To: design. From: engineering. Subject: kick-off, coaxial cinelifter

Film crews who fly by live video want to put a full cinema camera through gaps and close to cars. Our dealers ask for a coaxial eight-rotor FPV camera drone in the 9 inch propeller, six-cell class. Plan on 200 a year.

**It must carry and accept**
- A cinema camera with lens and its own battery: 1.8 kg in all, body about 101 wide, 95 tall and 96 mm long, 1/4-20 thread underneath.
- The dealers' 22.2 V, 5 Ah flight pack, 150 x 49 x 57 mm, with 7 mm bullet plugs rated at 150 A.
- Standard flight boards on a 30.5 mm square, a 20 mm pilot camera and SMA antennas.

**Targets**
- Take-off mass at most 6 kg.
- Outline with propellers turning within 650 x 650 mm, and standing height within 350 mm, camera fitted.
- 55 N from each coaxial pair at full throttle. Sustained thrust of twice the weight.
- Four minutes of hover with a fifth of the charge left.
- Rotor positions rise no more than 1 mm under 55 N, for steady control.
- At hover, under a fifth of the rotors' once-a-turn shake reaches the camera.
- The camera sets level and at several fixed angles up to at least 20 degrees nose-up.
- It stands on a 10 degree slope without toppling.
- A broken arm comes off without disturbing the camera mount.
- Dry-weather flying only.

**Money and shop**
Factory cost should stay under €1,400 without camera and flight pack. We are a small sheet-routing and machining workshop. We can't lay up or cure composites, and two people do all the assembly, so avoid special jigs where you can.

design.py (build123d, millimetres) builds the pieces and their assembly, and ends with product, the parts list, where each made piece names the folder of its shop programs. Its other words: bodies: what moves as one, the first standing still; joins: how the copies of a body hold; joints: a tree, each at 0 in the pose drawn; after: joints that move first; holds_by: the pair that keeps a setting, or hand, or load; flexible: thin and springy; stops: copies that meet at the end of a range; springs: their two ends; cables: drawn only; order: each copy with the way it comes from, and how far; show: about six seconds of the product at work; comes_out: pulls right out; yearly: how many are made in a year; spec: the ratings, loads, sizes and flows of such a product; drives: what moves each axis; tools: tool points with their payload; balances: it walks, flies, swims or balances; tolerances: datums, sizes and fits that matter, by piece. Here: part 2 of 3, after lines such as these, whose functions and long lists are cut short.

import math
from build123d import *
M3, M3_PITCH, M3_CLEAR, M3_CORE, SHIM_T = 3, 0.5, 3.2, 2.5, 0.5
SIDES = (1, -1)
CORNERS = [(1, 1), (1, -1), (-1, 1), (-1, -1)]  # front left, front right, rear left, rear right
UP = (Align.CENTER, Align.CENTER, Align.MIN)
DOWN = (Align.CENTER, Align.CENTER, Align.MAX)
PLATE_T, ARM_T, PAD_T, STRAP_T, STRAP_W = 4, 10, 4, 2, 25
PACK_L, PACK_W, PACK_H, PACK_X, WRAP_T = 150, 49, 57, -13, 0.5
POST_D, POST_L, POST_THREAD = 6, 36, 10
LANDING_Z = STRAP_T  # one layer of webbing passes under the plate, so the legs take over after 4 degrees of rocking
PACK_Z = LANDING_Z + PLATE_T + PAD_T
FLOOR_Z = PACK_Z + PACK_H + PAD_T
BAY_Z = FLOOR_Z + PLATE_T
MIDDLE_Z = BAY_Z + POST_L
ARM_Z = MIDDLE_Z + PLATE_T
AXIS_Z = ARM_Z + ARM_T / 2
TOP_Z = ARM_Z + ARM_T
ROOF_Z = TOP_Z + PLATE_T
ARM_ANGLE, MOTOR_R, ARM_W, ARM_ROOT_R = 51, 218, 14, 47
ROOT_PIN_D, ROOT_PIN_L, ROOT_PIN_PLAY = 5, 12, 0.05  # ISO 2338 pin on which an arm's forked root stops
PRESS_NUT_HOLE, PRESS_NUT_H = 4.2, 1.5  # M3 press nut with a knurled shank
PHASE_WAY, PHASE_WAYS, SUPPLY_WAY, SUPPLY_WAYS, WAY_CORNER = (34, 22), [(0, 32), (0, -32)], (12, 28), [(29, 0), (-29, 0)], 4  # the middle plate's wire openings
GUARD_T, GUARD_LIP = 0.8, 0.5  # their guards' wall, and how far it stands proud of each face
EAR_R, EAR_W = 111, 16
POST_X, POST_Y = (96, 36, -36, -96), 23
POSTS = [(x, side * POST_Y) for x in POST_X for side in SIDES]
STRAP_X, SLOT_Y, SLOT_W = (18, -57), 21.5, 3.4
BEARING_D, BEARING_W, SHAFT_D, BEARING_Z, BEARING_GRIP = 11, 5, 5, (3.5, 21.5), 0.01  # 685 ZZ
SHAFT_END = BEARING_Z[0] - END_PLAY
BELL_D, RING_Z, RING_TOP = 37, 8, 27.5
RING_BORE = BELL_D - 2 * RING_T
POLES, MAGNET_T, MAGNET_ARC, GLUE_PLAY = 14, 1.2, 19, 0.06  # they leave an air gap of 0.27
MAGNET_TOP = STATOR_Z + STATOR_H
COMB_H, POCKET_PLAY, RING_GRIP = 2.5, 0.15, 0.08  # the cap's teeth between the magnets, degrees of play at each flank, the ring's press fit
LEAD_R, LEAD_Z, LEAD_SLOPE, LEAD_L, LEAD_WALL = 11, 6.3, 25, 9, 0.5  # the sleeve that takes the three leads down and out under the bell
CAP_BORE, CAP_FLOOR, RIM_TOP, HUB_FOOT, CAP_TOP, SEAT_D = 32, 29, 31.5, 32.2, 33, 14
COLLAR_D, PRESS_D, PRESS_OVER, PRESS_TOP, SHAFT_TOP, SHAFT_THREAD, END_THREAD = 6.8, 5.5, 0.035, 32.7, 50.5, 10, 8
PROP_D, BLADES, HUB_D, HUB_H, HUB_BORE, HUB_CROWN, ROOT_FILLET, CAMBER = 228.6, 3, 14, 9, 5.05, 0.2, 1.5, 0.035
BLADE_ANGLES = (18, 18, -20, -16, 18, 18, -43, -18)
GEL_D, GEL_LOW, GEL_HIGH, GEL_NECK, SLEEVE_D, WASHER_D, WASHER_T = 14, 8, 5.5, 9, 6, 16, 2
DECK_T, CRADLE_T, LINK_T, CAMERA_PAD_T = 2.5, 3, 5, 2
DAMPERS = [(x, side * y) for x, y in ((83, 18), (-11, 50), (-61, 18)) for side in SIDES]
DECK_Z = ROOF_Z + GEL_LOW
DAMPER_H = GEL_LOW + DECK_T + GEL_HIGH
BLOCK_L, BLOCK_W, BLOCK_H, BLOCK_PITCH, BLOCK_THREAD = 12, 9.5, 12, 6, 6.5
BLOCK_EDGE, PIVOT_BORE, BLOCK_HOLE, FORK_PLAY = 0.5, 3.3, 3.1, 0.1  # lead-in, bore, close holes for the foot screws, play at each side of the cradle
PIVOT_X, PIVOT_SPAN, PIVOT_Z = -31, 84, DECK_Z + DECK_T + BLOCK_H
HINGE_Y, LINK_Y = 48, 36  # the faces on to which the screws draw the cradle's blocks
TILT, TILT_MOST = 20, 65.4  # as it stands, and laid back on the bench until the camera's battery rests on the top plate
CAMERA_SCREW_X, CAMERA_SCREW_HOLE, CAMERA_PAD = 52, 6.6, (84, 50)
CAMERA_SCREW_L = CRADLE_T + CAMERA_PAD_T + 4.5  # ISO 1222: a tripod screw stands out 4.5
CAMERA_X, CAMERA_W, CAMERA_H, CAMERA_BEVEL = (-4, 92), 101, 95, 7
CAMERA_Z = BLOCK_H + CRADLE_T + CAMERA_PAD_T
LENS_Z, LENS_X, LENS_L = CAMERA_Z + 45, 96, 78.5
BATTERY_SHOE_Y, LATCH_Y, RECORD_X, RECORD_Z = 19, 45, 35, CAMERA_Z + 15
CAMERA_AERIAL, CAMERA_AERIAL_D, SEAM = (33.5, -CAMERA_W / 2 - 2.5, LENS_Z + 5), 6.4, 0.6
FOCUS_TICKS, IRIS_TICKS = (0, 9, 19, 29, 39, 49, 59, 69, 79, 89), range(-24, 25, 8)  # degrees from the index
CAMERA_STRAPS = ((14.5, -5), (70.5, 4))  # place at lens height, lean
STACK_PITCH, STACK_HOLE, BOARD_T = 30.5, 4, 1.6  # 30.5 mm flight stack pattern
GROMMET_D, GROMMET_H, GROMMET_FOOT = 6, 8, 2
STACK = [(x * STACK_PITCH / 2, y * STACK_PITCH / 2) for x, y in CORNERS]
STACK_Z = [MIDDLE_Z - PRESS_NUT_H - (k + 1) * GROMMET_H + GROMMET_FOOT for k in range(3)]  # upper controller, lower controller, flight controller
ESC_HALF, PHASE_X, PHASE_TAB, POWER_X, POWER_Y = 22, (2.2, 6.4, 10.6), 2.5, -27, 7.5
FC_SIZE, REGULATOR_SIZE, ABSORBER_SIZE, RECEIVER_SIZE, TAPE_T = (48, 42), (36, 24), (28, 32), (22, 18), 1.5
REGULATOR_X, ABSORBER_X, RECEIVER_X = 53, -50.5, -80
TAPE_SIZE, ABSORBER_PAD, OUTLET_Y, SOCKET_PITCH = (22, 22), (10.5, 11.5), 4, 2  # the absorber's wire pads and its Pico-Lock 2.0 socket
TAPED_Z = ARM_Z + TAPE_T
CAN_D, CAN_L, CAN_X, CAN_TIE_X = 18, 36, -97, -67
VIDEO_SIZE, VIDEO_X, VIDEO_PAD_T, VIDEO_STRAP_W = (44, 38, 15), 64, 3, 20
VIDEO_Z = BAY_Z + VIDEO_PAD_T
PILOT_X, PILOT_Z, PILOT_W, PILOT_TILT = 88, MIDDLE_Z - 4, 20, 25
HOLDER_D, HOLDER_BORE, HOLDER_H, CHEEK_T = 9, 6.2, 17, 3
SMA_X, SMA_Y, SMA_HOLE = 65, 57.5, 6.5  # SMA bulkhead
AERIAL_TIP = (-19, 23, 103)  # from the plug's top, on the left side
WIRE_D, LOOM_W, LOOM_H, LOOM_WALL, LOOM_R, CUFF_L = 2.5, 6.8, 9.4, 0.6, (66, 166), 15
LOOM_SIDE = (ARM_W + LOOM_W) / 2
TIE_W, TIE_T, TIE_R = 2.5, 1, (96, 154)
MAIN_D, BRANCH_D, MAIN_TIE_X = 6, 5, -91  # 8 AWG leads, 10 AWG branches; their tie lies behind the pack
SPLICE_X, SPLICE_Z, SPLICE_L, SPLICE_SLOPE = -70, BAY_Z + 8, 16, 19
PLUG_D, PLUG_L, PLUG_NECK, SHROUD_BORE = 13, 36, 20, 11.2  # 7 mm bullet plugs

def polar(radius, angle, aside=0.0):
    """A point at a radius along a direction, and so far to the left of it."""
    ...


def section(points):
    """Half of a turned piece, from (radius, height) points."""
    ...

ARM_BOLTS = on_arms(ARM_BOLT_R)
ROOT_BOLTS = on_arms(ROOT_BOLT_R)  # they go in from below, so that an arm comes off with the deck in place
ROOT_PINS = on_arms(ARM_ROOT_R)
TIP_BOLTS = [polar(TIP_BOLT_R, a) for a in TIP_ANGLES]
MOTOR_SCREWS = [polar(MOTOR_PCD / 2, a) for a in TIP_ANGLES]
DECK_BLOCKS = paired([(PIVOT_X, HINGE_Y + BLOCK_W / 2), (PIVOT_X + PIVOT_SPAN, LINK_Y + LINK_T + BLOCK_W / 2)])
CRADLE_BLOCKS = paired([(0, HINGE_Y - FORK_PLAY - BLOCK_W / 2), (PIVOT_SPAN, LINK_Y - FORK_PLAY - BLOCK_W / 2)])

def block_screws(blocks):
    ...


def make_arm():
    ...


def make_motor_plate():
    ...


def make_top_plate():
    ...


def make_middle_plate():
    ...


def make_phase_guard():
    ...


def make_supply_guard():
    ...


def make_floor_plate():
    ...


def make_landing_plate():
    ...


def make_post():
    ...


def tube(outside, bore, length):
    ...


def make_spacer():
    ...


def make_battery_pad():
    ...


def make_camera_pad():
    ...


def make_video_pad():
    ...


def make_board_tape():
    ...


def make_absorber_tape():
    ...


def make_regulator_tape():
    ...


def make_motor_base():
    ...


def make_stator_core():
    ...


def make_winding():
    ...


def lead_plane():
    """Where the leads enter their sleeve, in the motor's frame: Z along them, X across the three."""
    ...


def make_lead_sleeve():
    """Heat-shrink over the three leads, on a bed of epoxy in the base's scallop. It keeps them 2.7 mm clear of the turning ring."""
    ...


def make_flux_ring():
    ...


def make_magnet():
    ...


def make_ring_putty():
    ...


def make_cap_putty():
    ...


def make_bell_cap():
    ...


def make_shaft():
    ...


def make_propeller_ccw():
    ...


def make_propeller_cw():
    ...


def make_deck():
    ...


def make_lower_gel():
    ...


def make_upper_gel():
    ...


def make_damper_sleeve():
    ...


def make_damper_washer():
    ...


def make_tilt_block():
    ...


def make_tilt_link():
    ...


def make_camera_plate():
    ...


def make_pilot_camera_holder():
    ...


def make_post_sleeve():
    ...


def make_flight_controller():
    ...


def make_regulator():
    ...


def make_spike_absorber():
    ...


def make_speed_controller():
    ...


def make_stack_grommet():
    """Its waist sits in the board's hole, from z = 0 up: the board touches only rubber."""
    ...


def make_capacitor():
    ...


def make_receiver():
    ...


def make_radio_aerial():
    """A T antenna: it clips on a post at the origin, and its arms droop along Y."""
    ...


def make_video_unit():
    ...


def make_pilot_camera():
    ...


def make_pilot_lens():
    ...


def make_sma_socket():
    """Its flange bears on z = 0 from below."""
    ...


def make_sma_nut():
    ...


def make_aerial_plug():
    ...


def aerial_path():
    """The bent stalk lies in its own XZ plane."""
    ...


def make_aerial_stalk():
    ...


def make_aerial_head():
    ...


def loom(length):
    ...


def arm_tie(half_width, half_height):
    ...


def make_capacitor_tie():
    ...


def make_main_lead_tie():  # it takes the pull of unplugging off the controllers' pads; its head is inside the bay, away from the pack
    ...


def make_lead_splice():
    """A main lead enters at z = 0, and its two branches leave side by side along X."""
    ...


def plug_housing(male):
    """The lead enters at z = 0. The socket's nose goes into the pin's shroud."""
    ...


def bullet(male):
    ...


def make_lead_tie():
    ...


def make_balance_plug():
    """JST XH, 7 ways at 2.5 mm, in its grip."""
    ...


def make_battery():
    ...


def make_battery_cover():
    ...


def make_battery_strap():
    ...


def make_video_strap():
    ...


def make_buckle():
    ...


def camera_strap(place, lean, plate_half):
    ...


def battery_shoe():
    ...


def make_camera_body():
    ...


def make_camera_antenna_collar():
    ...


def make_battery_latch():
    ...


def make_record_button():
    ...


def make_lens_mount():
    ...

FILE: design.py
def make_lens():
    with BuildPart() as lens:
        revolve(section([(0, -5), (28.5, -5), (28.5, -3), (27, -3), (27, 0), (31, 0), (31, 15), (33, 15), (33, 21), (37, 25), (37, 36), (36.5, 36.5), (38, 37), (38, 54), (39, 54), (39, 68), (38.5, 68.5), (40, 69), (40, LENS_L - 0.7),
                         (39.3, LENS_L), (37.5, LENS_L), (37.5, LENS_L - 2), (24, LENS_L - 4), (20, LENS_L - 9.5), (21, LENS_L - 9.5), (21, LENS_L - 11), (0, LENS_L - 11)]), Axis.Z)
        for height, radius in ((15, 39), (49, 43)):  # iris and focus gears
            teeth = round(1.5 * radius)
            with BuildSketch(Plane.XY.offset(height)):
                Polygon(*[polar(radius - 1.5 * (k % 3 == 0), 120 * k / teeth) for k in range(3 * teeth)], align=None)
            extrude(amount=4.5)
        focus = [(39, 62, 270 - a) for a in FOCUS_TICKS] + [(38, 39.5, 90 - a) for a in FOCUS_TICKS] + [(39.5, 71.5, 270), (37, 33, 90)]
        with Locations(*[Location((*polar(radius, angle), z), (0, 0, angle)) for radius, z, angle in focus + [(31, 12.5, way + a) for way in (90, 270) for a in IRIS_TICKS]]):
            Box(1.4, SEAM, 3.5, mode=Mode.SUBTRACT)  # ticks of both focus scales, their indexes, and the iris scales
    return lens.part


def make_lens_glass():
    with BuildPart() as glass:
        with BuildSketch(Plane.XZ):
            with BuildLine():
                Polyline((0, 6), (0, 0), (21, 0), (21, 1.5), (19.5, 1.5))
                RadiusArc((19.5, 1.5), (0, 6), -44.5)
            make_face()
        revolve(axis=Axis.Z)
    return glass.part


def make_camera_battery():
    with BuildPart() as battery:
        Box(39, 38, 70, align=(Align.MAX, Align.MIN, Align.MIN))
        chamfer(battery.edges().filter_by(Axis.Z).group_by(Axis.X)[0], 3)
        with Locations((0, BATTERY_SHOE_Y, 33)):
            add(battery_shoe())
        with Locations((-39, BATTERY_SHOE_Y, 52)), Locations(Rot(0, 90, 0)):  # charge key
            Cylinder(4, 1, mode=Mode.SUBTRACT)
        with BuildSketch(Plane.YZ.offset(-39)):  # charge lamps and socket
            with Locations((BATTERY_SHOE_Y, 26)), GridLocations(0, 4, 1, 4):
                Circle(0.8)
            with Locations((BATTERY_SHOE_Y, 11)):
                SlotOverall(9, 5, rotation=90)
        extrude(amount=1, mode=Mode.SUBTRACT)
    return battery.part


# ---- Fasteners
def screw(d, length, head, socket):
    """head: its outline from the bearing face upward."""
    top = head[-1][1]
    with BuildPart() as piece:
        revolve(section([(0, -length), (0.38 * d, -length), (d / 2, 0.12 * d - length), (d / 2, 0), *head, (0, top)]), Axis.Z)
        with BuildSketch(Plane.XY.offset(top)):
            RegularPolygon(socket / 2, 6, major_radius=False)
        extrude(amount=-0.55 * top, mode=Mode.SUBTRACT)
    return piece.part


def cap_screw(length):  # ISO 4762 M3
    return screw(M3, length, [(2.75, 0), (2.75, 2.7), (2.5, 3)], 2.5)


def button_screw(length):  # ISO 7380 M3
    return screw(M3, length, [(2.85, 0), (2.85, 0.25), (2.5, 0.75), (1.25, 1.65)], 2)


def make_stack_screw():  # ISO 4017 M3 x 35, threaded up to its head
    with BuildPart() as piece:
        with BuildSketch():
            RegularPolygon(5.5 / 2, 6, major_radius=False)
        extrude(amount=2)
        Cylinder(M3 / 2, 35, align=DOWN)
        chamfer(piece.edges().sort_by(Axis.Z)[0], 0.36)
    return piece.part


def locknut(d, flats, hexagon, height):  # ISO 10511
    with BuildPart() as nut:
        with BuildSketch():
            RegularPolygon(flats / 2, 6, major_radius=False)
        extrude(amount=hexagon)
        with Locations((0, 0, hexagon)):
            Cone(0.47 * flats, 0.4 * flats, height - hexagon, align=UP)
        Hole(d / 2)
    return nut.part


def make_root_pin():  # ISO 2338
    with BuildPart() as pin:
        Cylinder(ROOT_PIN_D / 2, ROOT_PIN_L, align=UP)
        chamfer(pin.edges().filter_by(GeomType.CIRCLE), 0.5)
    return pin.part


def make_press_nut():
    with BuildPart() as nut:
        revolve(section([(M3 / 2, -0.9), (PRESS_NUT_HOLE / 2, -0.9), (PRESS_NUT_HOLE / 2, 0), (3.15, 0), (3.15, PRESS_NUT_H), (M3 / 2, PRESS_NUT_H)]), Axis.Z)
    return nut.part


# ---- Places
FLIP = Rot(180, 0, 0)
FORWARD = Rot(0, 90, 0)
HEADINGS = [sy * (ARM_ANGLE if sx > 0 else 180 - ARM_ANGLE) for sx, sy in CORNERS]
ARMS = [Rot(0, 0, heading) * Pos(0, 0, AXIS_Z) for heading in HEADINGS]
LOOM_WAYS = [sx * sy for sx, sy in CORNERS]  # the wires run behind the front arms and ahead of the rear arms
TIPS = [arm * Pos(MOTOR_R, 0, 0) for arm in ARMS]
TIP_HALF = ARM_T / 2 + PLATE_T
MOTORS = [tip * turn * Pos(0, 0, TIP_HALF) for tip in TIPS for turn in (Location(), FLIP)]
HANDS = [way * level for way in LOOM_WAYS for level in SIDES]  # diagonals turn alike; neighbours and partners oppose
HUBS = [Location((motor * Pos(0, 0, CAP_TOP + HUB_H / 2)).position, (0, 0, angle)) for motor, angle in zip(MOTORS, BLADE_ANGLES)]
ROTORS = [f"{end} {side} {level} rotor" for end in ("front", "rear") for side in ("left", "right") for level in ("upper", "lower")]
CRADLE = Location((PIVOT_X, 0, PIVOT_Z), (0, -TILT, 0))
PILOT = Location((PILOT_X, 0, PILOT_Z), (0, -PILOT_TILT, 0))
LINK_X = PIVOT_X + PIVOT_SPAN
AERIAL_Z = ROOF_Z + 2.5
AERIALS = [Location((SMA_X, side * SMA_Y, AERIAL_Z + 10), (0, 0, math.degrees(math.atan2(side * AERIAL_TIP[1], AERIAL_TIP[0])))) for side in SIDES]
RADIO_AERIALS = [Location((POST_X[3], POST_Y, MIDDLE_Z - 2.5), (0, 0, 180)), Location((POST_X[2], -POST_Y, BAY_Z + 9), (0, 0, -90))]
AIRCRAFT_PLUGS = [Plane((-107, side * POWER_Y, BAY_Z + 3), z_dir=(-1, 0, -0.2)) for side in (-1, 1)]  # red, black
SPLICES = [Location((SPLICE_X, side * POWER_Y, SPLICE_Z), (0, 90 - SPLICE_SLOPE, 0)) for side in (-1, 1)]  # plus, minus
BATTERY_PLUGS = [Plane((-156.5, -38, PLUG_D / 2), z_dir=(0.15, -1, 0)), Plane((-168.5, -39, PLUG_D / 2), z_dir=(-0.17, -1, 0))]  # unplugged
BALANCE_PLUG = Plane((-124, -35, 18), x_dir=(1, -0.8, 0), z_dir=(-0.8, -1, -0.7))
LEAD_TIE = Plane((-155, -8, 21), x_dir=(-1, -1.2, -0.9), z_dir=(0.9, 0.75, -2))
PLUGS = [plane.location for plane in AIRCRAFT_PLUGS + BATTERY_PLUGS]


def outward(x, y, z):
    """On a side face, with Z pointing away from the centre line."""
    return Location((x, y, z), (-90 if y > 0 else 90, 0, 0))


PIVOT_SEATS = ([outward(PIVOT_X, side * (HINGE_Y + BLOCK_W), PIVOT_Z) for side in SIDES] + [outward(LINK_X, side * (LINK_Y + LINK_T + BLOCK_W), PIVOT_Z) for side in SIDES]
               + [CRADLE * outward(PIVOT_SPAN, side * (LINK_Y + LINK_T), 0) for side in SIDES])  # hinges, the links' pins, locks
PIVOT_SCREWS = [seat * Pos(0, 0, SHIM_T) for seat in PIVOT_SEATS]
PIVOT_NUTS = [seat * Pos(0, 0, -grip) * FLIP for seat, grip in zip(PIVOT_SEATS, [2 * BLOCK_W + FORK_PLAY] * 2 + [BLOCK_W + LINK_T] * 2 + [BLOCK_W + LINK_T + FORK_PLAY] * 2)]
STACK_FOOT = STACK_Z[2] - GROMMET_FOOT - SHIM_T

if __name__ == "__main__":
    arm, motor_plate, post, spacer, battery_pad, root_pin = make_arm(), make_motor_plate(), make_post(), make_spacer(), make_battery_pad(), make_root_pin()
    base, core, winding, ring, magnet, cap, shaft = make_motor_base(), make_stator_core(), make_winding(), make_flux_ring(), make_magnet(), make_bell_cap(), make_shaft()
    outer_ring, inner_ring, shim, prop_washer = tube(BEARING_D, 7.3, BEARING_W), tube(6.9, SHAFT_D, BEARING_W), tube(7, M3_CLEAR, SHIM_T), tube(10, 5.3, 1)
    lead_sleeve, ring_putty, cap_putty, splice = make_lead_sleeve(), make_ring_putty(), make_cap_putty(), make_lead_splice()
    anticlockwise, clockwise = make_propeller_ccw(), make_propeller_cw()
    phase_guard, supply_guard = make_phase_guard(), make_supply_guard()
    lower_gel, upper_gel, sleeve, washer, block, link = make_lower_gel(), make_upper_gel(), make_damper_sleeve(), make_damper_washer(), make_tilt_block(), make_tilt_link()
    holder, post_sleeve, esc, grommet, capacitor, radio_aerial = make_pilot_camera_holder(), make_post_sleeve(), make_speed_controller(), make_stack_grommet(), make_capacitor(), make_radio_aerial()
    sma_socket, sma_nut, aerial_plug, stalk, head = make_sma_socket(), make_sma_nut(), make_aerial_plug(), make_aerial_stalk(), make_aerial_head()
    braid, cuff = loom(LOOM_R[1] - LOOM_R[0] - 2 * CUFF_L), loom(CUFF_L)
    root_tie, outer_tie = arm_tie(EAR_W / 2, TIP_HALF), arm_tie(ARM_W / 2, ARM_T / 2)
    shroud, nose, pin, socket, battery_strap, buckle, latch = plug_housing(True), plug_housing(False), bullet(True), bullet(False), make_battery_strap(), make_buckle(), make_battery_latch()
    cap8, cap20, cap25, cap30 = (cap_screw(length) for length in (8, 20, 25, 30))
    button6, button8, button10 = (button_screw(length) for length in (6, 8, 10))
    nut, prop_nut, press_nut, stack_screw = locknut(M3, 5.5, 2.4, 4), locknut(SHAFT_D, 8, 4.7, 6.2), make_press_nut(), make_stack_screw()
    pilot_screw, camera_screw = screw(2, 6, [(1.9, 0), (1.9, 1.8), (1.75, 2)], 1.5), screw(6.35, CAMERA_SCREW_L, [(5.5, 0), (5.5, 1), (3, 3.3)], 4)
    head_seat = Plane(aerial_path() @ 1, z_dir=aerial_path() % 1).location
    assembly = Compound(children=[
        Location((0, 0, MIDDLE_Z)) * make_middle_plate(),  # Middle plate-1
        Location((0, 0, TOP_Z)) * make_top_plate(),  # Top plate-1
        Location((0, 0, FLOOR_Z)) * make_floor_plate(),  # Floor plate-1
        *[Pos(x, y, MIDDLE_Z - GUARD_LIP) * phase_guard for x, y in PHASE_WAYS],  # Phase guard
        *[Pos(x, y, MIDDLE_Z - GUARD_LIP) * supply_guard for x, y in SUPPLY_WAYS],  # Supply guard
        *[tip * Pos(0, 0, -ARM_T / 2) * arm for tip in TIPS],  # Arm
        *[Pos(x, y, MIDDLE_Z) * root_pin for x, y in ROOT_PINS],  # Root pin
        *[Pos(x, y, ROOF_Z) * shim for x, y in ARM_BOLTS],  # Arm washer
        *[Pos(x, y, ROOF_Z + SHIM_T) * cap25 for x, y in ARM_BOLTS],  # Arm bolt
        *[Pos(x, y, MIDDLE_Z) * FLIP * nut for x, y in ARM_BOLTS],  # Arm nut
        *[Pos(x, y, MIDDLE_Z) * FLIP * cap20 for x, y in ROOT_BOLTS],  # Root bolt
        *[Pos(x, y, BAY_Z) * post for x, y in POSTS],  # Post
        *[Pos(x, y, ARM_Z) * spacer for x, y in POSTS],  # Spacer
        *[Pos(x, y, ROOF_Z) * cap25 for x, y in POSTS],  # Post screw
        *[Pos(x, y, FLOOR_Z) * FLIP * button10 for x, y in POSTS],  # Floor screw
        *[motor * Pos(0, 0, -PLATE_T) * motor_plate for motor in MOTORS],  # Motor plate
        *[tip * Pos(x, y, TIP_HALF) * cap25 for tip in TIPS for x, y in TIP_BOLTS],  # Tip bolt
        *[tip * Pos(x, y, -TIP_HALF) * FLIP * nut for tip in TIPS for x, y in TIP_BOLTS],  # Tip nut
        *[motor * Pos(x, y, -PLATE_T) * FLIP * cap8 for motor in MOTORS for x, y in MOTOR_SCREWS],  # Motor screw
        *[motor * base for motor in MOTORS],  # Motor base
        *[motor * core for motor in MOTORS],  # Stator core
        *[motor * winding for motor in MOTORS],  # Winding
        *[motor * lead_sleeve for motor in MOTORS],  # Lead sleeve
        *[motor * Pos(0, 0, z) * outer_ring for motor in MOTORS for z in BEARING_Z],  # Bearing outer ring
        *[motor * Pos(0, 0, z) * inner_ring for motor in MOTORS for z in BEARING_Z],  # Bearing inner ring
        *[motor * shaft for motor in MOTORS],  # Shaft
        *[motor * cap for motor in MOTORS],  # Bell cap
        *[motor * ring for motor in MOTORS],  # Flux ring
        *[motor * Rot(0, 0, 360 * k / POLES) * magnet for motor in MOTORS for k in range(POLES)],  # Magnet
        *[motor * ring_putty for motor in MOTORS],  # Ring putty
        *[motor * Rot(0, 0, 180) * cap_putty for motor in MOTORS],  # Cap putty
        *[motor * Pos(0, 0, SHAFT_END - SHIM_T) * shim for motor in MOTORS],  # Shaft washer
        *[motor * Pos(0, 0, SHAFT_END - SHIM_T) * FLIP * button6 for motor in MOTORS],  # Shaft screw
        *[hub * anticlockwise for hub, hand in zip(HUBS, HANDS) if hand > 0],  # Propeller CCW
        *[hub * clockwise for hub, hand in zip(HUBS, HANDS) if hand < 0],  # Propeller CW
        *[motor * Pos(0, 0, CAP_TOP + HUB_H) * prop_washer for motor in MOTORS],  # Propeller washer
        *[motor * Pos(0, 0, CAP_TOP + HUB_H + 1) * prop_nut for motor in MOTORS],  # Propeller nut
        *[place * Pos(LOOM_R[0] + CUFF_L, way * LOOM_SIDE, 0) * braid for place, way in zip(ARMS, LOOM_WAYS)],  # Braided sleeve
        *[place * Pos(r, way * LOOM_SIDE, 0) * cuff for place, way in zip(ARMS, LOOM_WAYS) for r in (LOOM_R[0], LOOM_R[1] - CUFF_L)],  # Sleeve cuff
        *[place * Location((TIE_R[0], 0, 0), (0, 0, 90 - 90 * way)) * root_tie for place, way in zip(ARMS, LOOM_WAYS)],  # Root tie
        *[place * Location((TIE_R[1], 0, 0), (0, 0, 90 - 90 * way)) * outer_tie for place, way in zip(ARMS, LOOM_WAYS)],  # Arm tie
        *[Pos(x, y, ARM_Z) * stack_screw for x, y in STACK],  # Stack screw
        *[Pos(x, y, z) * grommet for z in STACK_Z for x, y in STACK],  # Stack grommet
        *[Pos(x, y, STACK_FOOT) * shim for x, y in STACK],  # Stack washer
        *[Pos(x, y, STACK_FOOT) * FLIP * nut for x, y in STACK],  # Stack nut
        *[Pos(0, 0, z) * esc for z in STACK_Z[:2]],  # Speed controller
        Location((0, 0, STACK_Z[2])) * make_flight_controller(),  # Flight controller-1
        Location((RECEIVER_X, 0, ARM_Z)) * make_board_tape(),  # Board tape-1
        Location((ABSORBER_X, 0, ARM_Z)) * make_absorber_tape(),  # Absorber tape-1
        Location((REGULATOR_X, 0, ARM_Z)) * make_regulator_tape(),  # Regulator tape-1
        Location((REGULATOR_X, 0, TAPED_Z)) * make_regulator(),  # Regulator-1
        Location((ABSORBER_X, 0, TAPED_Z)) * make_spike_absorber(),  # Spike absorber-1
        Location((RECEIVER_X, 0, TAPED_Z)) * make_receiver(),  # Receiver-1
        *[place * radio_aerial for place in RADIO_AERIALS],  # Radio antenna
        *[Pos(CAN_X, side * CAN_D / 2, MIDDLE_Z - CAN_D / 2) * FORWARD * capacitor for side in SIDES],  # Capacitor
        Location((CAN_TIE_X, 0, MIDDLE_Z)) * make_capacitor_tie(),  # Capacitor tie-1
        Location((VIDEO_X, 0, BAY_Z)) * make_video_pad(),  # Video pad-1
        Location((VIDEO_X, 0, VIDEO_Z)) * make_video_unit(),  # Video unit-1
        Location((VIDEO_X, 0, 0)) * make_video_strap(),  # Video strap-1
        PILOT * make_pilot_camera(),  # Pilot camera-1
        PILOT * Pos(7, 0, 0) * FORWARD * make_pilot_lens(),  # Pilot lens-1
        *[Location((POST_X[0], side * POST_Y, MIDDLE_Z - HOLDER_H / 2), (90 - 90 * side, 0, 0)) * holder for side in SIDES],  # Pilot camera holder
        *[Pos(POST_X[0], side * POST_Y, BAY_Z) * post_sleeve for side in SIDES],  # Post sleeve
        *[outward(PILOT_X, side * (PILOT_W / 2 + CHEEK_T), PILOT_Z) * pilot_screw for side in SIDES],  # Pilot camera screw
        *[Location((SMA_X, side * SMA_Y, TOP_Z), (0, 0, side * ARM_ANGLE)) * sma_socket for side in SIDES],  # SMA socket
        *[Pos(SMA_X, side * SMA_Y, ROOF_Z) * sma_nut for side in SIDES],  # SMA nut
        *[Pos(SMA_X, side * SMA_Y, AERIAL_Z) * aerial_plug for side in SIDES],  # Antenna plug
        *[place * stalk for place in AERIALS],  # Antenna stalk
        *[place * head_seat * head for place in AERIALS],  # Antenna head
        PLUGS[0] * nose,  # Red socket housing-1
        PLUGS[1] * shroud,  # Black pin housing-1
        PLUGS[2] * shroud,  # Red pin housing-1
        PLUGS[3] * nose,  # Black socket housing-1
        *[place * pin for place in PLUGS[1:3]],  # Bullet pin
        *[place * socket for place in PLUGS[0::3]],  # Bullet socket
        Location((MAIN_TIE_X, 0, FLOOR_Z)) * make_main_lead_tie(),  # Main lead tie-1
        *[place * splice for place in SPLICES],  # Lead splice
        LEAD_TIE.location * make_lead_tie(),  # Lead tie-1
        BALANCE_PLUG.location * make_balance_plug(),  # Balance plug-1
        Location((PACK_X, 0, PACK_Z)) * make_battery(),  # Battery-1
        Location((PACK_X, 0, PACK_Z)) * make_battery_cover(),  # Battery cover-1
        *[Pos(PACK_X, 0, z) * battery_pad for z in (FLOOR_Z - PAD_T, PACK_Z - PAD_T)],  # Battery pad
        Location((PACK_X, 0, LANDING_Z)) * make_landing_plate(),  # Landing plate-1
        *[Pos(x, 0, 0) * battery_strap for x in STRAP_X],  # Battery strap
        *[outward(x, PACK_W / 2 + STRAP_T, PACK_Z + 13) * buckle for x in STRAP_X],  # Battery buckle
        *[Pos(x, y, TOP_Z) * FLIP * press_nut for x, y in DAMPERS],  # Press nut
        *[Pos(x, y, ROOF_Z) * press_nut for x, y in ROOT_BOLTS],  # Root nut
        *[Pos(x, y, MIDDLE_Z) * FLIP * press_nut for x, y in STACK],  # Stud nut
        *[Pos(x, y, ROOF_Z) * sleeve for x, y in DAMPERS],  # Damper sleeve
        *[Pos(x, y, DECK_Z) * FLIP * lower_gel for x, y in DAMPERS],  # Lower gel
        *[Pos(x, y, DECK_Z + DECK_T) * upper_gel for x, y in DAMPERS],  # Upper gel
        *[Pos(x, y, ROOF_Z + DAMPER_H) * washer for x, y in DAMPERS],  # Damper washer
        *[Pos(x, y, ROOF_Z + DAMPER_H + WASHER_T) * cap25 for x, y in DAMPERS],  # Damper screw
        Location((0, 0, DECK_Z)) * make_deck(),  # Deck-1
        *[Pos(x, y, DECK_Z + DECK_T) * block for x, y in DECK_BLOCKS],  # Tilt block
        *[CRADLE * Pos(x, y, BLOCK_H) * FLIP * block for x, y in CRADLE_BLOCKS],  # Tilt block
        *[Pos(x, y, DECK_Z) * FLIP * button8 for x, y in block_screws(DECK_BLOCKS)],  # Block screw
        *[CRADLE * Pos(x, y, BLOCK_H + CRADLE_T) * button8 for x, y in block_screws(CRADLE_BLOCKS)],  # Block screw
        *[Location((LINK_X, y, PIVOT_Z), (90, 0, 0)) * link for y in (LINK_Y + LINK_T, -LINK_Y)],  # Tilt link
        *[place * shim for place in PIVOT_SEATS],  # Pivot washer
        *[place * cap25 for place in PIVOT_SCREWS[:4]],  # Pivot screw
        *[place * cap30 for place in PIVOT_SCREWS[4:]],  # Lock screw
        *[place * nut for place in PIVOT_NUTS],  # Pivot nut
        CRADLE * Pos(0, 0, BLOCK_H) * make_camera_plate(),  # Camera plate-1
        CRADLE * Pos(CAMERA_SCREW_X, 0, BLOCK_H + CRADLE_T) * make_camera_pad(),  # Camera pad-1
        CRADLE * Pos(CAMERA_SCREW_X, 0, BLOCK_H) * FLIP * camera_screw,  # Camera screw-1
        CRADLE * make_camera_body(),  # Camera body-1
        CRADLE * outward(RECORD_X, -CAMERA_W / 2, RECORD_Z) * make_record_button(),  # Record button-1
        CRADLE * Pos(*CAMERA_AERIAL) * make_camera_antenna_collar(),  # Camera antenna collar-1
        *[CRADLE * Pos(CAMERA_X[0], side * LATCH_Y, LENS_Z) * latch for side in SIDES],  # Battery latch
        CRADLE * Pos(CAMERA_X[1], 0, LENS_Z) * FORWARD * make_lens_mount(),  # Lens mount-1
        CRADLE * Pos(LENS_X, 0, LENS_Z) * FORWARD * make_lens(),  # Lens-1
        CRADLE * Pos(LENS_X + LENS_L - 11, 0, LENS_Z) * FORWARD * make_lens_glass(),  # Lens glass-1
        CRADLE * Pos(CAMERA_X[0], 0, CAMERA_Z + 23) * make_camera_battery(),  # Camera battery-1
        CRADLE * camera_strap(*CAMERA_STRAPS[0], HINGE_Y),  # Rear camera strap-1
        CRADLE * camera_strap(*CAMERA_STRAPS[1], LINK_Y),  # Front camera strap-1
        *[CRADLE * Location((x, 0, LENS_Z), (0, lean, 0)) * outward(0, -CAMERA_W / 2 - STRAP_T, -6) * buckle for x, lean in CAMERA_STRAPS],  # Camera buckle
    ])


def n(name, *numbers):
    return [f"{name}-{k}" for k in numbers]


def some(name, count, group=0):
    """The copies of a piece that belong to one arm or motor, or the first so many."""
    return n(name, *range(group * count + 1, (group + 1) * count + 1))


def put(copies, way, travel):
    return {"put": copies, "from": list(way), "travel": travel}


def cable(d, finish, start, points, end):
    """A wire on the frame; it leaves along start and arrives along end."""
    p = [Vector(point) for point in points]
    ways = [Vector(start), *((b - a).normalized() + (c - b).normalized() for a, b, c in zip(p, p[1:], p[2:])), Vector(end)]
    return {"d": d, "finish": finish, "through": [["frame", [round(v, 2) for v in point], [round(v, 3) for v in way.normalized()]] for point, way in zip(p, ways)]}


def phase_wire(arm, level, k):
    """From a winding, along the arm in its sleeve, and down through the middle plate to its pad."""
    (sx, sy), way = CORNERS[arm], LOOM_WAYS[arm]
    at = lambda r, aside, z: Vector(*polar(r, HEADINGS[arm], way * aside), AXIS_Z + z)
    step = WIRE_D + 0.1
    column, row = (((-0.5, 1), (0.5, 1), (0.5, 0)) if level > 0 else ((-0.5, 0), (-0.5, -1), (0.5, -1)))[k]
    aside, z, fan, x = LOOM_SIDE + column * step, row * step, (k - 1) * step, sx * PHASE_X[2 - k]
    lead = [(MOTORS[2 * arm + (level < 0)] * lead_plane().location * Pos(level * way * fan, 0, s)).position for s in (-2.4, 0, LEAD_L, LEAD_L + 1)]
    lead.append(at(MOTOR_R - 35, aside + 0.5 + fan / 2, level * 6.6 + z))
    sleeved = [at(r, aside, z) for r in (LOOM_R[1] + 2, LOOM_R[1] - 10, LOOM_R[0] + 10, LOOM_R[0] - 1)]
    if level > 0:
        drop, end = [(x, sy * 36, AXIS_Z + 1.5), (x, sy * 26.5, ARM_Z - 1), (x, sy * (ESC_HALF + PHASE_TAB / 2), STACK_Z[0] + BOARD_T)], (0, -0.2 * sy, -1)
    else:
        drop, end = [(x + sx, sy * 42, AXIS_Z - 2), (x, sy * 32.5, MIDDLE_Z - 2), (x, sy * (ESC_HALF + PHASE_TAB), STACK_Z[1] + BOARD_T / 2)], (0, -sy, -0.8)
    return cable(WIRE_D, "black rubber", lead[1] - lead[0], lead + sleeved + drop, end)

def wiring():
    upper, lower, fc = (z + BOARD_T for z in STACK_Z)
    taped, video_back, video_mid = TAPED_Z + BOARD_T, VIDEO_X - VIDEO_SIZE[0] / 2, VIDEO_Z + VIDEO_SIZE[2] / 2
    pack_back, can_z, can_end, on_floor = PACK_X - PACK_L / 2, MIDDLE_Z - CAN_D / 2, CAN_X + CAN_L, BAY_Z + MAIN_D / 2
    wires = [phase_wire(arm, level, k) for arm in range(4) for level in SIDES for k in range(3)]
    outlet, socket, socket_z = ABSORBER_X + ABSORBER_SIZE[0] / 2, REGULATOR_X - REGULATOR_SIZE[0] / 2, taped + 1
    for side, colour, plug, splice in zip((-1, 1), (RED, BLACK), AIRCRAFT_PLUGS, map(Plane, SPLICES)):
        y, pin = side * POWER_Y, side * SOCKET_PITCH / 2
        wires += [
            cable(MAIN_D, colour, -plug.z_dir, [plug.offset(8).origin, plug.origin, (MAIN_TIE_X - 4, y, on_floor), (MAIN_TIE_X, y, on_floor), splice.origin], splice.z_dir),  # main lead
            *[cable(BRANCH_D, colour, splice.z_dir, [splice.from_local_coords((-way * BRANCH_D / 2, 0, SPLICE_L)), (POWER_X - 1, y, z - BRANCH_D / 2)], (1, 0, 0.15)) for way, z in zip(SIDES, STACK_Z)],  # a branch to each controller
            *[cable(1.6, colour, (1, 0, 0), [(can_end, way * CAN_D / 2 + side * 3.75, can_z), (POWER_X - 4, y + way * 4, z - 0.5)], (1, 0, 0)) for way, z in zip(SIDES, (upper, lower))],  # a capacitor on each
            cable(2, colour, (0, 0, 1), [(POWER_X, y + side * 2, upper), (POWER_X - 1, y + side * 2.5, ARM_Z), (-34, side * ABSORBER_PAD[1], taped + 3), (ABSORBER_X + ABSORBER_PAD[0], side * ABSORBER_PAD[1], taped)], (-1, 0, -1)),  # to the absorber's fuse, in glass sleeving
            cable(1.6, colour, (1, 0, 0), [(outlet, OUTLET_Y + pin, socket_z), (0, OUTLET_Y / 2 + pin, socket_z + 1.5), (socket, pin, socket_z)], (1, 0, 0)),  # fused, on to the regulator
            cable(1.4, colour, (-1, 0, 0), [(socket, 3 * pin, socket_z), (28, side * 4, ARM_Z - 2), (34, side * 3, MIDDLE_Z - 13), (36, side * 2, video_mid + 7), (video_back, side * 1.5, video_mid + 2)], (1, 0, -0.2)),  # 12 V to the video unit
            cable(1.8, "copper", (-1, 0, 0), [(video_back, side * 13, video_mid), (34.5, side * 13, video_mid + 9), (43, side * 17, MIDDLE_Z - 7.5), (55, side * 34, MIDDLE_Z - 8), (SMA_X - 1, side * (SMA_Y - 7), MIDDLE_Z - 10),
                                              (SMA_X, side * SMA_Y, MIDDLE_Z - 3), (SMA_X, side * SMA_Y, TOP_Z - 11)], (0, 0, 1)),  # MMCX to SMA
        ]
    red, black = BATTERY_PLUGS
    wires += [
        cable(MAIN_D, RED, (-1, 0, 0.9), [(pack_back + 1, -4, 22), (-108, -1, 37), (-136, 0, 34), LEAD_TIE.from_local_coords((0, -3, 0)), red.origin, red.offset(8).origin], red.z_dir),
        cable(MAIN_D, "black rubber", (-1, 0, -0.3), [(pack_back, 6, 48), (-113, 8, 42), (-140, 5.5, 34), LEAD_TIE.from_local_coords((0, 3, 0)), black.origin, black.offset(8).origin], black.z_dir),
        *[cable(1.4, RED if k == 3 else "black rubber", (-1, -0.3, -0.2), [(pack_back, -14, 42 - 1.6 * k), (-108, -20 - 0.8 * k, 35 - 1.5 * k), BALANCE_PLUG.from_local_coords((2.5 * k, 0, 0))], BALANCE_PLUG.z_dir) for k in range(-3, 4)],
        cable(1.2, WHITE, (1, 0, 0), [(FC_SIZE[0] / 2, -6, fc + 1.5), (29.5, -5, (fc + upper) / 2 + 1.5), (ESC_HALF, 0, upper + 1.5)], (-1, 0, 0)),  # flat, 8 ways
        cable(1.2, WHITE, (1, 0, 0), [(FC_SIZE[0] / 2, 6, fc + 1.5), (28, 2, (fc + lower) / 2 + 1.5), (ESC_HALF, -2, lower + 1.5)], (-1, 0, 0)),  # flat, 8 ways
        cable(1.2, "black rubber", (0, -1, 0), [(0, -FC_SIZE[1] / 2, fc + 1.5), (7, -27, fc + 0.5), (22, -24, fc - 1), (33, -9, video_mid - 3), (video_back, -6, video_mid - 3)], (1, 0, 0)),  # serial link to the video unit
        *[cable(0.9, colour, (-1, 0, 0), [(-FC_SIZE[0] / 2, y, fc + 1.5), (-31, y, fc + 9), (-30, y, MIDDLE_Z), (-33, y, AXIS_Z), (-42, y, TOP_Z - 2), (-58, y, TOP_Z - 2.5), (RECEIVER_X + RECEIVER_SIZE[0] / 2, y, TAPED_Z + 2)], (-1, 0, 0))
          for y, colour in zip((1.5, 0.5, -0.5, -1.5), (BLACK, RED, WHITE, WHITE))],  # receiver: ground, 5 V and the serial pair
        cable(1.1, "black rubber", (-1, 0, 0), [(RECEIVER_X - RECEIVER_SIZE[0] / 2, 5, TAPED_Z + 2), (-102, 7, ARM_Z + 2.5), (-106, 11, MIDDLE_Z + 1.5), (POST_X[3] - 6, POST_Y - 6, MIDDLE_Z - 2)], (0.3, 1, -0.2)),
        cable(1.1, "black rubber", (0, -1, 0), [(RECEIVER_X + 4, -RECEIVER_SIZE[1] / 2, TAPED_Z + 2), (-74, -28, ARM_Z + 3), (-68, -36, MIDDLE_Z), (-48, -32, MIDDLE_Z - 15), (POST_X[2] - 2, -POST_Y - 6, BAY_Z + 11.5)], (0.3, 0, -1)),
        cable(2, "black rubber", (1, 0.1, 0), [(VIDEO_X + VIDEO_SIZE[0] / 2 - 1, 0, video_mid - 2), (94, 3, video_mid + 3.5), PILOT.position + Vector(4.2, 6, -9.1)], (-0.5, 0.1, 1)),  # pilot camera
    ]
    return wires


def propeller_name(m):
    return f"Propeller {'CCW' if HANDS[m] > 0 else 'CW'}-{m // 2 + 1}"


def motor_steps(m):
    """One motor on its plate, built aside."""
    up = Vector(0, 0, SIDES[m % 2])
    one = lambda name: n(name, m + 1)
    bearing = lambda k: n("Bearing outer ring", 2 * m + k) + n("Bearing inner ring", 2 * m + k)
    bell = [{"put": one("Bell cap")}, put(one("Shaft"), -up, 30), put(one("Flux ring"), -up, 35), put(some("Magnet", POLES, m), -up, 30),
            {"put": one("Cap putty"), "path": [list(Plane(MOTORS[m]).x_dir * 3), list(-up * 30)]}, put(one("Ring putty"), -up, 10)]  # the magnets come on a loading mandrel; the putty is dabbed in on the balancer
    # The shaft goes through the bell-side bearing while a tubular anvil, reaching up through the empty foot seat, backs that bearing's inner ring. The foot bearing follows
    # under a flat ram that bears on both its rings, with the base's flange in a split nest and the shaft's tip on a stop. So no pressing force passes through the balls.
    return [{"put": one("Motor base")}, put(bearing(2), up, 15), put(one("Stator core") + one("Winding"), up, 25), threaded(one("Lead sleeve")),
            {"group": f"bell {m + 1}", "steps": bell}, put([f"@bell {m + 1}"], up, 35), put(bearing(1), -up, 15), put(one("Shaft washer"), -up, 10), put(one("Shaft screw"), -up, 15),
            put(one("Motor plate"), -up, 10), put(some("Motor screw", 4, m), -up, 15)]


def arm_steps(a):
    steps = [{"put": n("Arm", a + 1)}]
    for m, way in ((2 * a, ABOVE), (2 * a + 1, BELOW)):
        steps += [{"group": f"motor {m + 1}", "steps": motor_steps(m)}, put([f"@motor {m + 1}"], way, 20)]
    return steps + [put(some("Tip bolt", 4, a), ABOVE, 70), put(some("Tip nut", 4, a), BELOW, 55)]


def from_sides(name, first, travel, way=1):
    return [put(n(name, first + k), (0, way * side, 0), travel) for k, side in enumerate(SIDES)]


def pivots(name, first, place, nut_travel):
    """A pair of screws with their washers and locknuts."""
    return [*from_sides("Pivot washer", place, 10), *from_sides(name, first, 35), *from_sides("Pivot nut", place, nut_travel, -1)]


def threaded(copies):
    return {"put": copies, "in_place": "threaded"}


def order():
    normal = Plane(CRADLE).z_dir
    # The body is built upside down on the post screws, which locate the spacers and the middle plate. The posts stay half a turn loose until the arms are in.
    middle = [{"put": ["Middle plate-1"]}, put(some("Phase guard", 2) + some("Supply guard", 2), ABOVE, 15), put(some("Stud nut", 4), BELOW, 10), put(some("Stack screw", 4), ABOVE, 45), put(some("Root pin", 4), ABOVE, 15), put(TAPES, ABOVE, 10),
              put(["Regulator-1", "Spike absorber-1", "Receiver-1"], ABOVE, 15), put(["Capacitor-1"], BELOW, 40), put(["Capacitor-2"], BELOW, 40), threaded(["Capacitor tie-1"])]
    steps = [{"put": ["Top plate-1"]}, put(some("Press nut", 6), BELOW, 10), put(some("Root nut", 4), ABOVE, 10), put(some("SMA socket", 2), BELOW, 20), put(some("SMA nut", 2), ABOVE, 15),
             put(some("Post screw", 8), ABOVE, 35), put(some("Spacer", 8), BELOW, 25), {"group": "middle", "steps": middle}, put(["@middle"], BELOW, 30), put(some("Post", 8), BELOW, 45)]
    for a, heading in enumerate(HEADINGS):  # each arm slides in between the plates, on to its pin, and is bolted before the next
        one = lambda name: n(name, a + 1)
        steps += [{"group": f"arm {a + 1}", "steps": arm_steps(a)}, put([f"@arm {a + 1}"], (*polar(1, heading), 0), 75),
                  put(one("Root bolt"), BELOW, 40), put(one("Arm washer"), ABOVE, 10), put(one("Arm bolt"), ABOVE, 35), put(one("Arm nut"), BELOW, 40)]
    steps += [threaded(some("Braided sleeve", 4)), threaded(some("Sleeve cuff", 8)), threaded(some("Root tie", 4) + some("Arm tie", 4))]
    for k, name in enumerate(("Speed controller-1", "Speed controller-2", "Flight controller-1")):  # each board is wired while it is the outermost
        steps += [{"group": f"board {k + 1}", "steps": [{"put": [name]}, put(some("Stack grommet", 4, k), ABOVE, 12)]}, put([f"@board {k + 1}"], BELOW, 45)]
    steps += [put(some("Stack washer", 4), BELOW, 10), put(some("Stack nut", 4), BELOW, 10), put(some("Lead splice", 2), BELOW, 30), put(some("Radio antenna", 2), BELOW, 45),
              {"group": "nose", "steps": [{"put": ["Pilot camera-1", "Pilot lens-1"]}, *from_sides("Pilot camera holder", 1, 20), *from_sides("Pilot camera screw", 1, 25)]}, put(["@nose"], BELOW, 55),
              put(some("Post sleeve", 2), BELOW, 25),
              {"group": "floor", "steps": [{"put": ["Floor plate-1"]}, put(["Video pad-1"], ABOVE, 10), put(["Video unit-1"], ABOVE, 10), threaded(["Video strap-1"]), put(["Battery pad-1"], BELOW, 10)]},
              put(["@floor"], BELOW, 40), put(some("Floor screw", 8), BELOW, 20), threaded(["Main lead tie-1"])]
    for k, (housing, contact) in enumerate(PLUG_PARTS):
        steps += [{"put": [housing, contact], "from": list((AIRCRAFT_PLUGS + BATTERY_PLUGS)[k].z_dir), "travel": 30}]
    deck = [{"put": ["Deck-1"]}, put(some("Tilt block", 4), ABOVE, 20), put(some("Block screw", 8), BELOW, 15), put(some("Lower gel", 6), BELOW, 10), put(some("Damper sleeve", 6), ABOVE, 25), put(some("Upper gel", 6), ABOVE, 15),
            put(some("Tilt link", 2), ABOVE, 30), *pivots("Pivot screw", 3, 3, 18)]
    cradle = [{"put": ["Camera plate-1"]}, put(some("Tilt block", 4, 1), -normal, 15), put(some("Block screw", 8, 1), normal, 15), put(["Camera pad-1"], normal, 10),
              put(["Camera body-1", "Record button-1", "Camera antenna collar-1", *some("Battery latch", 2), "Lens mount-1", "Lens-1", "Lens glass-1", "Camera battery-1"], normal, 20), put(["Camera screw-1"], -normal, 20),
              threaded(["Rear camera strap-1", "Front camera strap-1"]), put(some("Camera buckle", 2), (0, -1, 0), 15)]
    steps += [{"group": "deck", "steps": deck}, put(["@deck"], ABOVE, 60), put(some("Damper washer", 6), ABOVE, 20), put(some("Damper screw", 6), ABOVE, 35),
              {"group": "cradle", "steps": cradle}, put(["@cradle"], ABOVE, 70), *pivots("Pivot screw", 1, 1, 12), *pivots("Lock screw", 1, 5, 18),
              *[put([f"Antenna {part}-{k}" for part in ("plug", "stalk", "head")], ABOVE, 15) for k in (1, 2)],
              put(["Battery-1", "Battery cover-1"], BELOW, 20), put(["Balance plug-1"], -BALANCE_PLUG.z_dir, 8), threaded(["Lead tie-1"]),
              {"group": "skid", "steps": [{"put": ["Landing plate-1"]}, put(["Battery pad-2"], ABOVE, 10)]}, put(["@skid"], BELOW, 20),
              threaded(some("Battery strap", 2)), put(some("Battery buckle", 2), (0, 1, 0), 15)]
    for first, way in ((0, ABOVE), (1, BELOW)):
        level = range(first, 8, 2)
        steps += [put([propeller_name(m) for m in level], way, 30), put([f"Propeller washer-{m + 1}" for m in level], way, 15), put([f"Propeller nut-{m + 1}" for m in level], way, 15)]
    return steps


def joins():
    found = []
    for m in range(1, 9):
        # Shaft and ring are pressed to their shoulders on the cap, on bare seats wet with high-temperature retaining compound. The shaft's seat holds it while the propeller's locknut is turned
        found += [[f"Stator core-{m}", f"Motor base-{m}", "glue"], [f"Shaft-{m}", f"Bell cap-{m}", "press"], [f"Flux ring-{m}", f"Bell cap-{m}", "press"]]
        found += [[f"Lead sleeve-{m}", f"Motor base-{m}", "glue"], [f"Ring putty-{m}", f"Flux ring-{m}", "glue"], [f"Cap putty-{m}", f"Bell cap-{m}", "glue"]]
        found += [[f"Shaft screw-{m}", f"Shaft-{m}", "glue"]]  # threadlocker
        found += [[magnet, f"Flux ring-{m}", "glue"] for magnet in some("Magnet", POLES, m - 1)]
        # The outer rings are pressed in with retaining compound. The shaft is only a push fit in the inner rings
        found += [[f"Bearing {ring} ring-{k}", f"{seat}-{m}", "press"] for k in (2 * m - 1, 2 * m) for ring, seat in (("outer", "Motor base"), ("inner", "Shaft"))]
    for a in range(1, 5):
        found += [[f"Root tie-{a}", f"Braided sleeve-{a}", "tie"], [f"Root tie-{a}", "Top plate-1", "tie"], [f"Arm tie-{a}", f"Arm-{a}", "tie"], [f"Arm tie-{a}", f"Sleeve cuff-{2 * a}", "tie"]]
        found += [[cuff, f"Braided sleeve-{a}", "glue"] for cuff in some("Sleeve cuff", 2, a - 1)]
    for tape, name in zip(TAPES, ("Regulator-1", "Spike absorber-1", "Receiver-1")):
        found += [[tape, "Middle plate-1", "glue"], [name, tape, "glue"]]
    found += [[gel, "Deck-1", "press"] for gel in some("Lower gel", 6) + some("Upper gel", 6)]
    found += [[nut, "Top plate-1", "press"] for nut in some("Press nut", 6) + some("Root nut", 4)]
    found += [[nut, "Middle plate-1", "press"] for nut in some("Stud nut", 4)]
    found += [[pin, "Middle plate-1", "glue"] for pin in some("Root pin", 4)]
    found += [[guard, "Middle plate-1", "glue"] for guard in some("Phase guard", 2) + some("Supply guard", 2)]
    found += [["Capacitor tie-1", name, "tie"] for name in ("Capacitor-1", "Capacitor-2", "Middle plate-1")]
    found += [["Main lead tie-1", "Floor plate-1", "tie"]]
    found += [["Radio antenna-1", "Post-7", "clamp"], ["Radio antenna-2", "Post-6", "clamp"]]
    found += [["Battery pad-1", "Floor plate-1", "glue"], ["Battery pad-2", "Landing plate-1", "glue"], ["Video pad-1", "Floor plate-1", "glue"], ["Camera pad-1", "Camera plate-1", "glue"]]
    found += [["Video strap-1", name, "tie"] for name in ("Video unit-1", "Floor plate-1")]
    found += [[strap, name, "tie"] for strap in some("Battery strap", 2) for name in ("Floor plate-1", "Battery-1", "Landing plate-1")]
    found += [[f"{end} camera strap-1", name, "tie"] for end in ("Rear", "Front") for name in ("Camera body-1", "Camera plate-1")]
    return found


def spun(turns):
    return {name: hand * 360 * turns for name, hand in zip(ROTORS, HANDS)}


def made(name, material, finish, **more):
    return {name: {"folder": name.lower().replace(" ", "_"), "material": material, "finish": finish, **more}}


def unit(name, **parts):
    """The parts of one bought unit: finish, material and grams of each."""
    return {part.replace("_", " "): {"bought": name, "finish": finish, "material": material, "grams": grams, **(more[0] if more else {})} for part, (finish, material, grams, *more) in parts.items()}


def thread(male, d, pitch, start, end):
    return {"male": male, "d": d, "pitch": pitch, "from": list(start), "to": list(end)}


def standard(name, *pieces):
    return {piece: {"bought": name, "finish": "blackened steel"} for piece in pieces}


ABOVE, BELOW = (0, 0, 1), (0, 0, -1)
PLUG_PARTS = [("Red socket housing-1", "Bullet socket-1"), ("Black pin housing-1", "Bullet pin-1"), ("Red pin housing-1", "Bullet pin-2"), ("Black socket housing-1", "Bullet socket-2")]
TAPES = ["Regulator tape-1", "Absorber tape-1", "Board tape-1"]
LAMINATE, CARBON_SHEET, CARBON, ALLOY, ANODISED, BLACK = "phenolic laminate", "carbon fibre epoxy laminate", "#1f2022 plastic", "aluminium 7075-T6", "black anodised", "#141415 plastic"
RED, WHITE = "#d8261c plastic", "#eeeeee plastic"
SMA_THREAD, TRIPOD_THREAD = (6.35, 0.706), (6.35, 1.27)  # 1/4-36 UNS, 1/4-20 UNC
LOCK_AWAY, PIN_OUT, NUT_AWAY = 55, 27, 30  # how far the screws and nuts are taken
PIN_BACK = BLOCK_W + 1  # the pin still carries its link, and clears the cradle's block
LOCK_TURNS, NUT_TURNS = 360 * LOCK_AWAY / M3_PITCH, 360 * NUT_AWAY / M3_PITCH
TILT_FREED = {"left lock": LOCK_TURNS, "right lock": LOCK_TURNS}
LINKS_CLEAR = {"left link": 90, "right link": 90}
PINS_OUT = {"left pin nut": NUT_TURNS, "right pin nut": NUT_TURNS, "left pin": PIN_BACK, "right pin": PIN_BACK}

product = {
    "name": "X8 coaxial cinelifter, 9 inch",
    "yearly": 200,
    "pieces": {
        **{name: piece for plate in ("Middle plate", "Top plate", "Floor plate", "Arm", "Motor plate", "Landing plate", "Deck", "Tilt link", "Camera plate") for name, piece in made(plate, CARBON_SHEET if plate in ("Middle plate", "Top plate", "Arm") else LAMINATE, CARBON).items()},
        **made("Post", ALLOY, ANODISED, threads=[thread(False, M3, M3_PITCH, (0, 0, 0), (0, 0, POST_THREAD)), thread(False, M3, M3_PITCH, (0, 0, POST_L), (0, 0, POST_L - POST_THREAD))]),
        **made("Spacer", ALLOY, ANODISED), **made("Damper sleeve", ALLOY, ANODISED), **made("Damper washer", "aluminium 5052-H32", ANODISED), **made("Tilt block", ALLOY, ANODISED),
        **made("Motor base", ALLOY, ANODISED), **made("Bell cap", ALLOY, ANODISED), **made("Flux ring", "mild steel S235", "#18181a paint"), **made("Shaft", "stainless steel 420", "stainless steel"),
        **made("Propeller CCW", "PA6-GF30", "#222224 plastic"), **made("Propeller CW", "PA6-GF30", "#222224 plastic"),
        **made("Lower gel", "silicone", "#8c7d66 plastic"), **made("Upper gel", "silicone", "#8c7d66 plastic"),
        **made("Battery pad", "rubber", "black rubber"), **made("Camera pad", "rubber", "black rubber"), **made("Video pad", "foam", "black rubber"),
        **made("Board tape", "foam", "black rubber"), **made("Regulator tape", "foam", "black rubber"), **made("Absorber tape", "foam", "black rubber"),
        **made("Pilot camera holder", "PA12", BLACK), **made("Post sleeve", "PA12", BLACK), **made("Phase guard", "PA12", BLACK), **made("Supply guard", "PA12", BLACK),
        **made("Flight controller", "FR4", BLACK), **made("Regulator", "FR4", BLACK), **made("Spike absorber", "FR4", BLACK),
        **standard("ISO4762 M3x25", "Arm bolt", "Post screw", "Damper screw", "Pivot screw", "Tip bolt"), **standard("ISO4762 M3x30", "Lock screw"), **standard("ISO4762 M3x20", "Root bolt"), **standard("ISO4762 M3x8", "Motor screw"),
        **standard("ISO4017 M3x35", "Stack screw"), **standard("ISO4762 M2x6", "Pilot camera screw"), **standard("ISO7380 M3x10", "Floor screw"), **standard("ISO7380 M3x8", "Block screw"),
        **standard("ISO7380 M3x6", "Shaft screw"), **standard("ISO10511 M3", "Arm nut", "Tip nut", "Stack nut", "Pivot nut"), **standard("ISO7040 M5", "Propeller nut"),
        **standard("ISO7089 M5", "Propeller washer"), **standard("ISO7089 M3", "Shaft washer", "Arm washer", "Pivot washer"), **standard("CLINCH M3", "Press nut", "Root nut", "Stud nut"),
        "Stack washer": {"bought": "NYLON M3", "finish": BLACK}, "Root pin": {"bought": f"ISO2338 {ROOT_PIN_D}x{ROOT_PIN_L}"},
        "Bearing outer ring": {"bought": "BEARING 685"}, "Bearing inner ring": {"bought": "BEARING 685"},
        **unit("wound motor stator 3115, 12 slots, 1050 rpm/V, 22.2 V 60 A", Stator_core=("#2c3a30 paint", "steel", 42), Winding=("copper", "copper", 24)),
        **unit("arc magnet N52SH 15 x 5.6 x 1.2", Magnet=("nickel", "steel", 0.73)),
        **unit("epoxy balancing compound", Ring_putty=("#3f78b5 plastic", "resin", 0.04), Cap_putty=("#3f78b5 plastic", "resin", 0.04)),
        **unit("glue-lined heat-shrink tube 6 mm, bedded in epoxy", Lead_sleeve=("black rubber", "rubber", 0.2)),
        **unit("solder splice in heat-shrink, 8 AWG to two 10 AWG", Lead_splice=("black rubber", "copper", 3)),
        **unit("four-channel speed controller 6S 25.2 V, 60 A a channel", Speed_controller=("#1b1d22 plastic", "FR4", 24)),
        **unit("waisted silicone stack grommet M3 x 8", Stack_grommet=("#2f4a66 plastic", "silicone", 0.2)),
        **unit("low-ESR capacitor 2000 uF 50 V", Capacitor=("#1d2740 plastic", "aluminium", 13)),
        **unit("diversity radio receiver 5 V 0.1 A", Receiver=(BLACK, "FR4", 4)),
        **unit("T antenna with post clip", Radio_antenna=(BLACK, "TPE", 2.5)),
        **unit("digital video unit 12 V 9 W", Video_unit=("#b9babc paint", "aluminium", 45)),
        **unit("pilot camera 20 mm", Pilot_camera=("#c9cacc paint", "aluminium", 6, {"threads": [thread(False, 2, 0.4, (0, side * PILOT_W / 2, 0), (0, side * (PILOT_W / 2 - 4), 0)) for side in SIDES]}), Pilot_lens=(BLACK, "glass", 3)),
        **unit("SMA bulkhead socket", SMA_socket=("brass", "brass", 3, {"threads": [thread(True, *SMA_THREAD, (0, 0, 0), (0, 0, 11))]})),
        **unit("SMA panel nut", SMA_nut=("brass", "brass", 0.5, {"threads": [thread(False, *SMA_THREAD, (0, 0, 0), (0, 0, 2))]})),
        **unit("5.8 GHz LHCP antenna, SMA", Antenna_plug=("brass", "brass", 3, {"threads": [thread(False, *SMA_THREAD, (0, 0, 0), (0, 0, 4.5))]}), Antenna_stalk=(BLACK, "copper", 4), Antenna_head=("#ece8e2 plastic", "ABS", 3)),
        **unit("braided sleeve 8 mm", Braided_sleeve=("#232325 plastic", "fabric", 1)),
        **unit("glue-lined heat-shrink tube 10 mm", Sleeve_cuff=("#707279 plastic", "rubber", 0.3)),
        **unit("cable tie 2.5 x 100", Root_tie=(BLACK, "PA6", 0.3, {"flexible": True}), Arm_tie=(BLACK, "PA6", 0.3, {"flexible": True}), Main_lead_tie=(BLACK, "PA6", 0.3, {"flexible": True})),
        **unit("cable tie 2.5 x 150", Capacitor_tie=("#2a6f97 plastic", "PA6", 0.4, {"flexible": True}), Lead_tie=("#2a6f97 plastic", "PA6", 0.2, {"flexible": True})),
        **unit("7 mm anti-spark bullet plug 150 A", Red_pin_housing=(RED, "PA6", 2.5), Red_socket_housing=(RED, "PA6", 2.5), Black_pin_housing=(BLACK, "PA6", 2.5), Black_socket_housing=(BLACK, "PA6", 2.5),
               Bullet_pin=("brass", "brass", 6), Bullet_socket=("brass", "brass", 6)),
        **unit("lithium polymer battery 6S 22.2 V 5000 mAh 95C", Battery=("#e2e2e0 plastic", "aluminium", 810), Battery_cover=("#2a2a2c plastic", "PVC", 12)),
        **unit("balance plug JST XH 7 ways", Balance_plug=(WHITE, "PA6", 2)),
        **unit("hook-and-loop strap 25 x 330 with buckle", Battery_strap=(BLACK, "fabric", 9), Battery_buckle=("stainless steel", "steel", 2)),
        **unit("hook-and-loop strap 25 x 500 with buckle", Rear_camera_strap=(BLACK, "fabric", 13), Front_camera_strap=(BLACK, "fabric", 13), Camera_buckle=("stainless steel", "steel", 2)),
        **unit("hook-and-loop tape 20 x 150", Video_strap=(BLACK, "fabric", 2)),
        **unit("camera screw 1/4-20 x 3/8", Camera_screw=("blackened steel", "steel", 4, {"threads": [thread(True, *TRIPOD_THREAD, (0, 0, 0), (0, 0, -CAMERA_SCREW_L))]})),
        **unit("cinema camera, 100 mm cube, complete with 15 mm lens and its own battery", Camera_body=("#161617 paint", "aluminium", 925, {"threads": [thread(False, *TRIPOD_THREAD, (CAMERA_SCREW_X, 0, CAMERA_Z), (CAMERA_SCREW_X, 0, CAMERA_Z + 8))]}),
               Record_button=("#c0281e plastic", "ABS", 1), Camera_antenna_collar=("brass", "brass", 1), Battery_latch=("#8e2222 plastic", "ABS", 1), Lens_mount=("chrome", "steel", 25),
               Lens=("#1a1a1c paint", "aluminium", 500), Lens_glass=("#2a1018 plastic", "glass", 30), Camera_battery=("#202021 plastic", "ABS", 220)),
    },
    "bodies": {
        "frame": ["Middle plate-1"],
        **{name: [*(f"{part}-{m + 1}" for part in ("Shaft", "Bell cap", "Flux ring", "Ring putty", "Cap putty", "Shaft washer", "Shaft screw", "Propeller washer", "Propeller nut")), propeller_name(m),
                  *some("Magnet", POLES, m), *some("Bearing inner ring", 2, m)] for m, name in enumerate(ROTORS)},
        "deck": ["Deck-1", *some("Lower gel", 6), *some("Upper gel", 6), *some("Tilt block", 4), *some("Block screw", 8), *some("Pivot screw", 2), *some("Pivot washer", 2), *some("Pivot nut", 2)],
        "cradle": [*(f"{part}-1" for part in ("Camera plate", "Camera pad", "Camera screw", "Camera body", "Record button", "Camera antenna collar", "Lens mount", "Lens", "Lens glass", "Camera battery", "Rear camera strap", "Front camera strap")),
                   *some("Camera buckle", 2), *some("Battery latch", 2), *some("Tilt block", 4, 1), *some("Block screw", 8, 1), *n("Pivot nut", 5, 6)],
        "left link": ["Tilt link-1"], "right link": ["Tilt link-2"], "left lock": ["Lock screw-1", "Pivot washer-5"], "right lock": ["Lock screw-2", "Pivot washer-6"],
        "left pin": ["Pivot screw-3", "Pivot washer-3"], "right pin": ["Pivot screw-4", "Pivot washer-4"], "left pin nut": ["Pivot nut-3"], "right pin nut": ["Pivot nut-4"],
    },
    # Every screw that doesn't end in a locknut is set with medium threadlocker: motor, shaft, post, floor, root, damper and block screws.
    "joins": joins(),
    # The bell's two press fits stay tight at both ends of their bands.
    "tolerances": {"Bell cap": {"features": [{"at": [(RING_BORE + RING_GRIP) / 2, 0, (MAGNET_TOP + RING_TOP) / 2], "size": "h7"}, {"at": [PRESS_D / 2, 0, (CAP_FLOOR + PRESS_TOP) / 2], "size": "H7"}]},
                   "Flux ring": {"features": [{"at": [RING_BORE / 2, 0, (MAGNET_TOP + RING_TOP) / 2], "size": "H7"}]},
                   "Shaft": {"features": [{"at": [(PRESS_D + PRESS_OVER) / 2, 0, (CAP_FLOOR + PRESS_TOP) / 2], "size": "h6"}]}},
